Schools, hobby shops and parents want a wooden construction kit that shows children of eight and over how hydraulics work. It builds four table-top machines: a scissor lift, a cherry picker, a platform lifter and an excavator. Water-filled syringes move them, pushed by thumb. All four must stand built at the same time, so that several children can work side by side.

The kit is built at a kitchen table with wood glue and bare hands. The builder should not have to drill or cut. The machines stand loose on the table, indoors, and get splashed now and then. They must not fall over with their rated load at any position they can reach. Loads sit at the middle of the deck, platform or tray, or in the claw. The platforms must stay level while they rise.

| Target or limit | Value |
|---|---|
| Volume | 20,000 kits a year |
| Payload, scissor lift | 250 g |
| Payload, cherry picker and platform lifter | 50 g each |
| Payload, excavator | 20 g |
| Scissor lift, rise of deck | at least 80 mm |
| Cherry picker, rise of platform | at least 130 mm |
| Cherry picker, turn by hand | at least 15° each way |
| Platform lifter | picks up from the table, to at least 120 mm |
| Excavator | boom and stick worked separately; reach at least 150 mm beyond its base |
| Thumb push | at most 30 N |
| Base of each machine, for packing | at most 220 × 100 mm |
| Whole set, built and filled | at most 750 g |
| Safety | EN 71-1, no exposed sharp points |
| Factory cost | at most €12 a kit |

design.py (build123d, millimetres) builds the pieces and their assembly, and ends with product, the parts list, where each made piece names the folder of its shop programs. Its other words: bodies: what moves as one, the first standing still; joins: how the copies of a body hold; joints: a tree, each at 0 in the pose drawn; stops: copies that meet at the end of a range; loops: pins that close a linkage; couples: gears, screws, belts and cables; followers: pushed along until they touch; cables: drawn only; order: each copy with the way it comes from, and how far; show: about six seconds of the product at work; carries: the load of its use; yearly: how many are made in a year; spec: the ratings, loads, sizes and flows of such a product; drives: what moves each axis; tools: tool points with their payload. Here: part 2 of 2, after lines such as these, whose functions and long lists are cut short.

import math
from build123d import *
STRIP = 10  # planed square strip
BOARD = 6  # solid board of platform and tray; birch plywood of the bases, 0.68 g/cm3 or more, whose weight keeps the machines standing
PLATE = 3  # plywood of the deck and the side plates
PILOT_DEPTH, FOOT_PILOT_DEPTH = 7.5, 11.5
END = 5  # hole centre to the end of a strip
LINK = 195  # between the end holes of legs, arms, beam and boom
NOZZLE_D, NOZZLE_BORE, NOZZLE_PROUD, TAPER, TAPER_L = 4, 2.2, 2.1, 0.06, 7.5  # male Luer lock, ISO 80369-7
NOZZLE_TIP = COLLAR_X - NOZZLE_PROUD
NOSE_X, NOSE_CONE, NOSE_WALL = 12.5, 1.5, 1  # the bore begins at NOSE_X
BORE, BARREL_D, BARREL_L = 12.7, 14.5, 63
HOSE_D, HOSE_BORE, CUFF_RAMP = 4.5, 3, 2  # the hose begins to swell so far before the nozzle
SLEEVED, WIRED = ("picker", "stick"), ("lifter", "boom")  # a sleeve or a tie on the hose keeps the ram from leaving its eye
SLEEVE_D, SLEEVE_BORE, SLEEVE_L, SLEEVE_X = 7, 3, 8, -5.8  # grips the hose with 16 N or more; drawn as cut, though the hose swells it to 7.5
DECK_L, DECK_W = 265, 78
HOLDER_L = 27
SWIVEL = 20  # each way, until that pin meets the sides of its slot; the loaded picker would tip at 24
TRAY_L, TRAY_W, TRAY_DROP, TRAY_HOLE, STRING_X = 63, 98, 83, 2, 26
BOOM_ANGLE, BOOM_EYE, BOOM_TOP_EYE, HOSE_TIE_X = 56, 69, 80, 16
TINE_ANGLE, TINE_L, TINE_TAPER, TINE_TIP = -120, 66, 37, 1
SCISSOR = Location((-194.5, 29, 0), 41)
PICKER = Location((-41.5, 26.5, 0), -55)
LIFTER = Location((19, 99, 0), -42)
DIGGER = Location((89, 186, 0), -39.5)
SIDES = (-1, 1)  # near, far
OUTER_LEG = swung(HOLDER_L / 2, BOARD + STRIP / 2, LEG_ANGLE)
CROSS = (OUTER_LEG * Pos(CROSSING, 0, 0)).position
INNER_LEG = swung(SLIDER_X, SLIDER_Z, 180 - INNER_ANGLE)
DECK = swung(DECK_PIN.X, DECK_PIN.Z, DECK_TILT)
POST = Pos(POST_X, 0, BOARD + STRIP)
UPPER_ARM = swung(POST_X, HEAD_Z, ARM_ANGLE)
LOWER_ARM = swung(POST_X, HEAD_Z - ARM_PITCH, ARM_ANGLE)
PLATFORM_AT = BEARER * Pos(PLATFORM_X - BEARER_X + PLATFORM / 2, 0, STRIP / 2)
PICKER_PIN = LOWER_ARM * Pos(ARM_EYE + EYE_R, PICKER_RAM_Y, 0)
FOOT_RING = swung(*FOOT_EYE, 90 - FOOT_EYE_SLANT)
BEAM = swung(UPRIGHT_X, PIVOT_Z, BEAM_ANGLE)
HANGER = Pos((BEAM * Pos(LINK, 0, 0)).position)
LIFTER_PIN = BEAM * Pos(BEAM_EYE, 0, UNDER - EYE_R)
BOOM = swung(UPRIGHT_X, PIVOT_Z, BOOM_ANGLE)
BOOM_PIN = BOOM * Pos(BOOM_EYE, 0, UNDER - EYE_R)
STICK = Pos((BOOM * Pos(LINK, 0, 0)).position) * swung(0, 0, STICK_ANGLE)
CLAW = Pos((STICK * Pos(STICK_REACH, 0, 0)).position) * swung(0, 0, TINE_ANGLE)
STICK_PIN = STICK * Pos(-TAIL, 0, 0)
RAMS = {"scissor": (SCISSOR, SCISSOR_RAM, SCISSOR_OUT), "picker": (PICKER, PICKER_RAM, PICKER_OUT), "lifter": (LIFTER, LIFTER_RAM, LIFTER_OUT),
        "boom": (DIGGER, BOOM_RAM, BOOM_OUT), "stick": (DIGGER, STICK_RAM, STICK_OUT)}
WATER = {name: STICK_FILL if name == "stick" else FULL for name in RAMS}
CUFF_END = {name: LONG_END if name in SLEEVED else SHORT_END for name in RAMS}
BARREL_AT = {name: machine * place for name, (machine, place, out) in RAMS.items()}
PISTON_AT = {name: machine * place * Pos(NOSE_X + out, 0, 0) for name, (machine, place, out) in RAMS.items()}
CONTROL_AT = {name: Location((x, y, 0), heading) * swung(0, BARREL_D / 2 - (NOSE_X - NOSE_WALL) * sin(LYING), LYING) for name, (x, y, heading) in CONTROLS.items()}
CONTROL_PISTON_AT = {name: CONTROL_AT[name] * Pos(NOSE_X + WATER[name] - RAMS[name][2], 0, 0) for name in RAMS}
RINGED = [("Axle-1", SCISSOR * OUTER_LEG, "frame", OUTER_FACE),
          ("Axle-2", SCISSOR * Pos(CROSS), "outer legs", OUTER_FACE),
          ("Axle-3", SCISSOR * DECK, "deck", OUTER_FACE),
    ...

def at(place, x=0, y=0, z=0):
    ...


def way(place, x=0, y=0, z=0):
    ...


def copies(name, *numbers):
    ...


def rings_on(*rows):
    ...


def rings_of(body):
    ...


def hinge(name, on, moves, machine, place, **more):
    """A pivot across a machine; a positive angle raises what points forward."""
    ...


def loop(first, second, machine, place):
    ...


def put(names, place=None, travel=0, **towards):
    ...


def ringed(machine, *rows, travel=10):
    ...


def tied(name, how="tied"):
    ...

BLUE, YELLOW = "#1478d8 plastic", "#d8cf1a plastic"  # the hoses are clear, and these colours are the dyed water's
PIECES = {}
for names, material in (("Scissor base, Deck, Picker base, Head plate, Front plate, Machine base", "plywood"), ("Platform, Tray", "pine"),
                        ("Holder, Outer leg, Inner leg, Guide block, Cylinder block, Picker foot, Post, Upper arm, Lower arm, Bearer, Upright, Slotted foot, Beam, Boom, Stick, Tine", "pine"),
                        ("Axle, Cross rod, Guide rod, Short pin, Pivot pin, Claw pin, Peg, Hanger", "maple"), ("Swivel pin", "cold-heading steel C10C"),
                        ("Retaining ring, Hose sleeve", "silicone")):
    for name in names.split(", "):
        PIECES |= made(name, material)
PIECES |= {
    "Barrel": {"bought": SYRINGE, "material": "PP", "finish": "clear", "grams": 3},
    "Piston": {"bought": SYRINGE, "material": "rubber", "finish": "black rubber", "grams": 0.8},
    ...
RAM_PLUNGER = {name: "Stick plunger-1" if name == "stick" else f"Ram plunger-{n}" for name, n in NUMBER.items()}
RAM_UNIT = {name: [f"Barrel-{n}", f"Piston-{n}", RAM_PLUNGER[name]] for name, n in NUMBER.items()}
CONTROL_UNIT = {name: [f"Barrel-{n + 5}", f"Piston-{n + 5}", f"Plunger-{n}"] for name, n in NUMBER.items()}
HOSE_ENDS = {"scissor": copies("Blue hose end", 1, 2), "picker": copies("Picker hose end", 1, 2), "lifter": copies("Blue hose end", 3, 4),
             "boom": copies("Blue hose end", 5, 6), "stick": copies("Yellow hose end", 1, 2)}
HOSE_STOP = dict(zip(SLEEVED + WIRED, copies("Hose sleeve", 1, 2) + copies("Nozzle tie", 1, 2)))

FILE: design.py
PAD_TIES = {"scissor": ["Rod tie-1"], "picker": ["Arm tie-1"], "lifter": ["Pad tie-1"], "boom": ["Pad tie-2"], "stick": []}
BARREL_BODY = {name: "frame" if name == "scissor" else f"{name} barrel" for name in RAMS}

BODIES = {
    "frame": ["Scissor base-1", "Picker base-1", *copies("Machine base", 1, 2)],
    "outer legs": [*copies("Outer leg", 1, 2), "Axle-2", *rings_of("outer legs")],
    "inner legs": [*copies("Inner leg", 1, 2), *copies("Cross rod", 1, 2), *rings_of("inner legs")],
    "deck": ["Deck-1", *copies("Holder", 3, 4), "Axle-3", *rings_of("deck")],
    "post": ["Post-1", *copies("Head plate", 1, 2), *copies("Short pin", 1, 2, 3, 4), "Swivel pin-1", "Stop pin-1", "Hose eye-1", *rings_of("post")],
    "upper arm": ["Upper arm-1"],
    "lower arm": ["Lower arm-1", "Screw eye-1"],
    "platform": ["Platform-1", "Bearer-1", "Peg-3", *copies("Front plate", 1, 2), *copies("Short pin", 5, 6), *rings_of("platform")],
    "beam": ["Beam-1", "Screw eye-2"],
    "tray": ["Tray-1", "Hanger-1", *copies("String", 1, 2), *rings_of("tray")],
    "boom": ["Boom-1", "Screw eye-3", "Hose eye-2", "Hose tie-1"],
    "stick": [*copies("Stick", 1, 2), *copies("Tine", 1, 2, 3), "Claw pin-1", "Pivot pin-3", "Tail tie-1", *rings_of("stick")],
    **{BARREL_BODY[name]: [RAM_UNIT[name][0], HOSE_ENDS[name][0], stop] for name, stop in HOSE_STOP.items()},
    **{f"{name} plunger": RAM_UNIT[name][1:] + PAD_TIES[name] for name in RAMS},
    **{f"{name} control plunger": CONTROL_UNIT[name][1:] for name in RAMS}}

GLUED = {  # ringed pins stay dry and push out with a ring off, all but the three that tie a pair of scissor legs together
    "Scissor base-1": [*copies("Holder", 1, 2), "Guide block-1", "Cylinder block-1", *copies("Peg", 1, 2)],
    "Cylinder block-1": copies("Peg", 1, 2), "Guide rod-1": ["Guide block-1", "Cylinder block-1"],
    "Axle-2": copies("Outer leg", 1, 2), "Deck-1": copies("Holder", 3, 4),
    "Cross rod-1": copies("Inner leg", 1, 2), "Cross rod-2": copies("Inner leg", 1, 2),
    "Picker base-1": ["Picker foot-1"], "Post-1": [*copies("Head plate", 1, 2), "Swivel pin-1"], "Swivel pin-1": ["Stop pin-1"],
    "Bearer-1": [*copies("Front plate", 1, 2), "Peg-3", "Platform-1"], "Peg-3": copies("Front plate", 1, 2),  # the bearer is turned on its peg until it hangs level, before the glue sets
    **{f"Upright-{k}": [f"Peg-{k + 3}", f"Machine base-{(k + 1) // 2}", f"Slotted foot-{(k + 1) // 2}"] for k in (1, 2, 3, 4)},
    **{f"Machine base-{k}": [f"Slotted foot-{k}", *copies("Peg", 2 * k + 2, 2 * k + 3)] for k in (1, 2)},
    "Stick-1": copies("Tine", 1, 2), "Stick-2": copies("Tine", 2, 3),
    "Claw pin-1": [*copies("Stick", 1, 2), *copies("Tine", 1, 2, 3)]}
JOINS = [
    *[[first, second, "glue"] for first, others in GLUED.items() for second in others],
    *[[ring, pin[0], "press"] for row, pin in enumerate(RINGED) for ring in rings_on(row)],
    *[[end, unit[name][0], "press"] for name in RAMS for end, unit in zip(HOSE_ENDS[name], (RAM_UNIT, CONTROL_UNIT))],
    *[[stop, HOSE_ENDS[name][0], "press" if name in SLEEVED else "tie"] for name, stop in HOSE_STOP.items()],
    *[[tie, RAM_PLUNGER[name], "tie"] for name, ties in PAD_TIES.items() for tie in ties],
    ["Block tie-1", "Cylinder block-1", "tie"], ["Block tie-1", "Barrel-1", "tie"], ["Hose tie-1", "Boom-1", "tie"],
    *[["Tail tie-1", stick, "tie"] for stick in copies("Stick", 1, 2)],
    *[[string, other, "tie"] for string in copies("String", 1, 2) for other in ("Hanger-1", "Tray-1")]]

JOINTS = [  # a driven axis runs from its ram shut to its control syringe shut; the stick opens until its ram lies on the boom
    hinge("scissor lift", "frame", "outer legs", SCISSOR, OUTER_LEG, range=[-27, 7.5]),
    hinge("scissor crossing", "outer legs", "inner legs", SCISSOR, Pos(CROSS)),
    hinge("deck", "outer legs", "deck", SCISSOR, DECK, range=[-10, 30]),  # it lies on the inner legs, and a hand can fold it up further
    # Turned by hand. The arms' overhang presses the pin against its bores, and that friction, 14 N mm, keeps the heading against the hose's 3
    {"name": "picker swivel", "type": "hinge", "on": "frame", "moves": "post", "at": at(PICKER * POST), "axis": [0, 0, 1], "range": [-SWIVEL, SWIVEL]},
    hinge("picker lift", "post", "lower arm", PICKER, LOWER_ARM, range=[0, 47.5]),
    hinge("picker upper arm", "post", "upper arm", PICKER, UPPER_ARM),
    hinge("picker platform", "lower arm", "platform", PICKER, LOWER_ARM * Pos(LINK, 0, 0)),
    hinge("lifter beam", "frame", "beam", LIFTER, BEAM, range=[-22.5, 23.5]),  # at -19 the tray is set down, and its strings go slack
    hinge("tray", "beam", "tray", LIFTER, HANGER, slack=True),
    hinge("excavator boom", "frame", "boom", DIGGER, BOOM, range=[-57, 0.5]),
    hinge("excavator stick", "boom", "stick", DIGGER, STICK, range=[-36, 68]),
    # A ram rocks every way in its eye and on its tie, but is worked in one plane
    *[hinge(f"{name} ram swing", on, BARREL_BODY[name], *RAMS[name][:2]) for name, on in (("picker", "post"), ("lifter", "frame"), ("boom", "frame"), ("stick", "boom"))],
    *[{"name": f"{name} ram", "type": "slide", "on": BARREL_BODY[name], "moves": f"{name} plunger", "at": at(PISTON_AT[name]), "axis": way(PISTON_AT[name], x=1),
       "range": [-RAMS[name][2], WATER[name] - RAMS[name][2]]} for name in RAMS],
    *[{"name": f"{name} control", "type": "slide", "on": "frame", "moves": f"{name} control plunger", "at": at(place), "axis": way(place, x=1),
       "range": [RAMS[name][2] - WATER[name], RAMS[name][2]]} for name, place in CONTROL_PISTON_AT.items()]]

# The inner legs' rod turns in the tie on the scissor's thumb pad: the base bears their feet, and the guide rod keeps pad and feet from rising
LOOPS = [loop("inner legs", "scissor plunger", SCISSOR, INNER_LEG), loop("upper arm", "platform", PICKER, UPPER_ARM * Pos(LINK, 0, 0)),
         loop("picker plunger", "lower arm", PICKER, PICKER_PIN), loop("lifter plunger", "beam", LIFTER, LIFTER_PIN),
         loop("boom plunger", "boom", DIGGER, BOOM_PIN), loop("stick plunger", "stick", DIGGER, STICK_PIN)]

# There is no electric part. The supply of each circuit is a thumb on its control syringe: 20 N on 127 mm2 give 1.6 bar, and 30 N give 2.4.
# One hose of 3 mm bore leads from that nozzle to the ram's. The two pistons rub with 4 to 10 N, which leaves about 15 N, and 24 N at a push of 30 N.
# A pull works by the outside air, 13 N at most, of which 11 reach the ram's eye. The scissor lift starts 250 g from the bottom at a push of 18 to 24 N.
# The pistons' friction is the only brake. It holds the empty machines; the loaded scissor lift presses back with 3 to 12 N, so the thumb stays on.
THRUST, PEAK_THRUST = 15, 24
LEVERS = {"scissor": ("scissor lift", 0.047, 15), "picker": ("picker lift", 0.052, 30), "lifter": ("lifter beam", 0.05, 25),
          "boom": ("excavator boom", 0.035, 35), "stick": ("excavator stick", 0.0134, 50)}  # joint, the ram's shortest lever in m, degrees a second
DYE = {name: YELLOW if name == "stick" else BLUE for name in RAMS}
TABLE = Pos()
HOSE_LOW = BOARD + HOSE_D / 2 + 0.1
HOSE_WAYS = {  # body, frame, point and heading
    "scissor": [("frame", TABLE, (14, 222, 8), (1, 2, -0.5)), ("frame", TABLE, (22, 264, 4), (-1, 8, 0))],
    "picker": [("frame", TABLE, (-60, 14, 14), (-1, 0, -0.4)), ("frame", TABLE, (-92, -6, 5), (-1, -1, 0)), ("frame", TABLE, (-112, -42, 6), (-1, -8, 0.4))],
    "lifter": [("frame", LIFTER, (75, 0, HOSE_LOW), (-1, 0, 0)), ("frame", LIFTER, (40, -8, 10), (-8, -1, 0)), ("frame", LIFTER, (-24, 32, 10), (-1, 1.5, 0))],
    "boom": [("frame", DIGGER, (83, 0, HOSE_LOW), (-1, 0, 0)), ("frame", DIGGER, (48, 0, 13), (-1, 0, 0)), ("frame", DIGGER, (6, 28, 10), (-1, 2, 0))],
    "stick": [("boom", DIGGER * BOOM, (HOSE_TIE_X, 0, (STRIP + HOSE_D) / 2 + 0.2), (-1, 0, 0)), ("frame", DIGGER, (68, 8, 99), (-2, 1.5, -2)),
              ("frame", TABLE, (154, 234, 70), (1, 10, -3)), ("frame", TABLE, (164, 345, 31), (0, 10, -4))]}


def hose(name):
    """From the ram's nozzle to that of its control syringe."""
    return [[BARREL_BODY[name], at(BARREL_AT[name], CUFF_END[name]), way(BARREL_AT[name], x=-1)],
            *[[body, at(place, *point), way(place, *heading)] for body, place, point, heading in HOSE_WAYS[name]],
            ["frame", at(CONTROL_AT[name], CUFF_END[name]), way(CONTROL_AT[name], x=1)]]


def water(name):
    """The dyed water: its thread from piston to piston, and what stands in each barrel."""
    ends = [(BARREL_BODY[name], BARREL_AT[name], f"{name} plunger", PISTON_AT[name]), ("frame", CONTROL_AT[name], f"{name} control plunger", CONTROL_PISTON_AT[name])]
    faces = [[plunger, at(piston, -NOSE_CONE), way(piston, x=sign)] for sign, (body, barrel, plunger, piston) in zip(SIDES, ends)]
    return [{"d": NOZZLE_BORE - 0.2, "finish": DYE[name], "through": [faces[0], *hose(name), faces[1]]},
            *[{"d": BORE - 0.2, "finish": DYE[name], "through": [[body, at(barrel, NOSE_X), way(barrel, x=1)], [plunger, at(piston), way(piston, x=1)]]}
              for body, barrel, plunger, piston in ends]]


CABLES = [cable for name in RAMS for cable in ({"d": HOSE_D, "finish": DYE[name], "through": hose(name)}, *water(name))]


def hosed(name, end=0):
    """A hose is pushed onto the nozzle of a ram, or with end=1 of its control syringe."""
    return put(HOSE_ENDS[name][end], (BARREL_AT, CONTROL_AT)[end][name], TAPER_L + 1, x=-1)


def fitted(name, travel=12):
    """A ram goes hose first into its eye or block, and the stop goes on behind the eye."""
    stops = [put(HOSE_STOP[name], BARREL_AT[name], SLEEVE_L + 2, x=-1)] if name in SLEEVED else [tied(HOSE_STOP[name])] if name in WIRED else []
    return [{"group": f"{name} ram", "steps": [put(RAM_UNIT[name]), hosed(name)]}, put(f"@{name} ram", BARREL_AT[name], travel, x=1), *stops]


def screwed(eye, place, **towards):
    return put(eye, place, PILOT_DEPTH + 1, **towards)


def stand(machine, k):
    """The base, uprights and foot that the lifter and the excavator have alike."""
    return [put(f"Machine base-{k}", machine, 10, z=1), put(copies("Peg", 2 * k + 2, 2 * k + 3), machine, 10, z=1),
            {"group": f"foot {k}", "steps": [put(f"Slotted foot-{k}"), put(f"Foot eye-{k}", machine * FOOT_RING, FOOT_PILOT_DEPTH + 2, z=1)]},
            put(f"@foot {k}", machine, 10, z=1), put(copies("Upright", 2 * k - 1, 2 * k), machine, 20, z=1)]


ORDER = [
    put("Scissor base-1"), put(copies("Peg", 1, 2), SCISSOR, 10, z=1), put("Cylinder block-1", SCISSOR, 15, z=1), put(copies("Holder", 1, 2), SCISSOR, 10, z=1),
    *fitted("scissor", 85), tied("Block tie-1"), put("Guide block-1", SCISSOR, 10, z=1),
    {"group": "scissor frame", "steps": [
        put("Inner leg-2"), put(copies("Cross rod", 1, 2), SCISSOR, 20, y=-1), put("Inner leg-1", SCISSOR, 20, y=-1), *ringed(SCISSOR, 4, 5),
        put("Axle-2", SCISSOR, 92, y=-1), *ringed(SCISSOR, 3, travel=28), put("Outer leg-1", SCISSOR, 20, y=-1), put("Outer leg-2", SCISSOR, 20, y=1), *ringed(SCISSOR, 1)]},
    put("@scissor frame", SCISSOR, 30, z=1), put("Axle-1", SCISSOR, 110, y=-1), *ringed(SCISSOR, 0), tied("Rod tie-1"), put("Guide rod-1", SCISSOR, 142, x=1),
    {"group": "deck", "steps": [put("Deck-1"), put(copies("Holder", 3, 4), SCISSOR * DECK, 10, z=-1)]},
    put("@deck", SCISSOR, 20, z=1), put("Axle-3", SCISSOR, 110, y=-1), *ringed(SCISSOR, 2),

    put("Picker base-1", PICKER, 10, z=1),
    {"group": "post", "steps": [put("Post-1"), put("Swivel pin-1", PICKER, 16, z=-1), put("Picker foot-1", PICKER, 17, z=-1), put("Stop pin-1", PICKER, 28, y=-1),
                                screwed("Hose eye-1", PICKER, y=-1), put(copies("Short pin", 3, 4), PICKER, 22, y=-1),
                                put("Head plate-1", PICKER, 12, y=-1), put(copies("Short pin", 1, 2), PICKER, 25, y=-1)]},
    put("@post", PICKER, 26, z=1), *fitted("picker"),
    {"group": "lower arm", "steps": [put("Lower arm-1"), screwed("Screw eye-1", PICKER, y=-1)]},
    put("@lower arm", PICKER, 30, y=1), put("Upper arm-1", PICKER, 22, y=1), put("Head plate-2", PICKER, 12, y=1), *ringed(PICKER, 6, 7, 8, 9), tied("Arm tie-1"),
    {"group": "bracket", "steps": [put("Front plate-2"), put([*copies("Short pin", 5, 6), "Peg-3"], PICKER, 25, y=1), put("Bearer-1", PICKER, 15, y=-1)]},
    put("@bracket", PICKER, 22, y=1), put("Front plate-1", PICKER, 12, y=-1), *ringed(PICKER, 10, 11), put("Platform-1", PICKER, 20, z=1),

    *stand(LIFTER, 1), *fitted("lifter"),
    {"group": "beam", "steps": [put("Beam-1"), screwed("Screw eye-2", LIFTER * BEAM, z=-1), put("Hanger-1", LIFTER, 55, y=-1), *ringed(LIFTER, 13, travel=45)]},
    put("@beam", LIFTER, 20, z=1), put("Pivot pin-1", LIFTER, 38, y=-1), *ringed(LIFTER, 12), tied("Pad tie-1"),
    put("Tray-1", LIFTER, 10, z=-1), tied("String-1", "threaded"), tied("String-2", "threaded"),

    *stand(DIGGER, 2), *fitted("boom"),
    {"group": "boom", "steps": [put("Boom-1"), screwed("Screw eye-3", DIGGER * BOOM, z=-1), screwed("Hose eye-2", DIGGER * BOOM, z=1)]},
    put("@boom", DIGGER, 20, z=1), put("Pivot pin-2", DIGGER, 38, y=-1), *ringed(DIGGER, 14), tied("Pad tie-2"),
    *fitted("stick"), tied("Hose tie-1"),
    {"group": "stick", "steps": [put("Tine-2"), put("Claw pin-1", DIGGER, 32, y=-1), put("Stick-1", DIGGER, 22, y=-1), put("Stick-2", DIGGER, 22, y=1),
                                 put("Tine-1", DIGGER, 12, y=-1), put("Tine-3", DIGGER, 12, y=1)]},
    put("@stick", DIGGER * STICK, 42, x=1), put("Pivot pin-3", DIGGER, 38, y=-1), *ringed(DIGGER, 15), tied("Tail tie-1"),

    # Each control syringe is filled and its circuit bled as the hose goes on; water is no piece
    *[step for name in RAMS for step in (put(CONTROL_UNIT[name], TABLE, 20, z=1), hosed(name, end=1))]]

product = {
    "name": "4-in-1 wooden hydraulic machines kit",
    "yearly": 20000,
    "pieces": PIECES,
    "bodies": BODIES,
    "joins": JOINS,
    "joints": JOINTS,
    "stops": [{"joint": "picker swivel", "at": s * SWIVEL, "between": ["Stop pin-1", "Picker base-1"]} for s in SIDES],
    "loops": LOOPS,
    "followers": [{"joint": "deck", "between": ["Deck-1", "Inner leg-1"], "toward": 1}],
    "couples": [{"follows": f"{name} control", "drive": f"{name} ram", "ratio": -1, "cable": True} for name in RAMS],  # the water in the hose couples them
    # Each ram pushes a lever; it is rated at that lever's pivot, where the lever is shortest
    "drives": [{"joint": joint, "by": [RAM_UNIT[name][0], RAM_UNIT[name][2]], "rated": round(THRUST * lever, 2), "peak": round(PEAK_THRUST * lever, 2), "speed": speed}
               for name, (joint, lever, speed) in LEVERS.items()],
    "tools": [{"on": "Deck-1", "at": at(SCISSOR * DECK, (HOLDER_L - DECK_L) / 2, 0, STRIP / 2 + PLATE), "payload_kg": 0.25},
              {"on": "Platform-1", "at": at(PICKER * PLATFORM_AT, z=BOARD), "payload_kg": 0.05},
              {"on": "Tray-1", "at": at(LIFTER * HANGER, z=-TRAY_DROP), "payload_kg": 0.05},
              {"on": "Tine-2", "at": at(DIGGER * CLAW, TINE_L - END, 0, -STRIP / 2), "payload_kg": 0.02}],
    "cables": CABLES,
    "order": ORDER,
    "show": [{"move": {"scissor lift": -26, "picker lift": 45, "lifter beam": 21, "tray": -21, "excavator boom": -44, "excavator stick": 33}, "seconds": 2},
             {"move": {"picker swivel": -SWIVEL, "excavator boom": -55, "excavator stick": -12}, "seconds": 1.3},
             {"move": {"scissor lift": 6, "picker swivel": 10, "lifter beam": -15, "tray": 15, "excavator boom": -10, "excavator stick": -30}, "seconds": 1.7},
             {"move": {"scissor lift": 0, "picker swivel": 0, "picker lift": 0, "lifter beam": 0, "tray": 0, "excavator boom": 0, "excavator stick": 0}, "seconds": 1.5}],
    "carries": [{"on": ["Deck-1"], "newtons": 2.5}, {"on": ["Platform-1"], "newtons": 0.5}, {"on": ["Tray-1"], "newtons": 0.5}],
    "spec": {"grams": 672,
             # each flow runs on through its hose to the control syringe; listed is the part from nozzle to barrel
             "flows": [{"of": "water", "bar": 2.4, "in": at(place, NOZZLE_TIP), "out": at(place, NOSE_X - NOSE_CONE - 1), "bore": 2} for place in BARREL_AT.values()]},
}
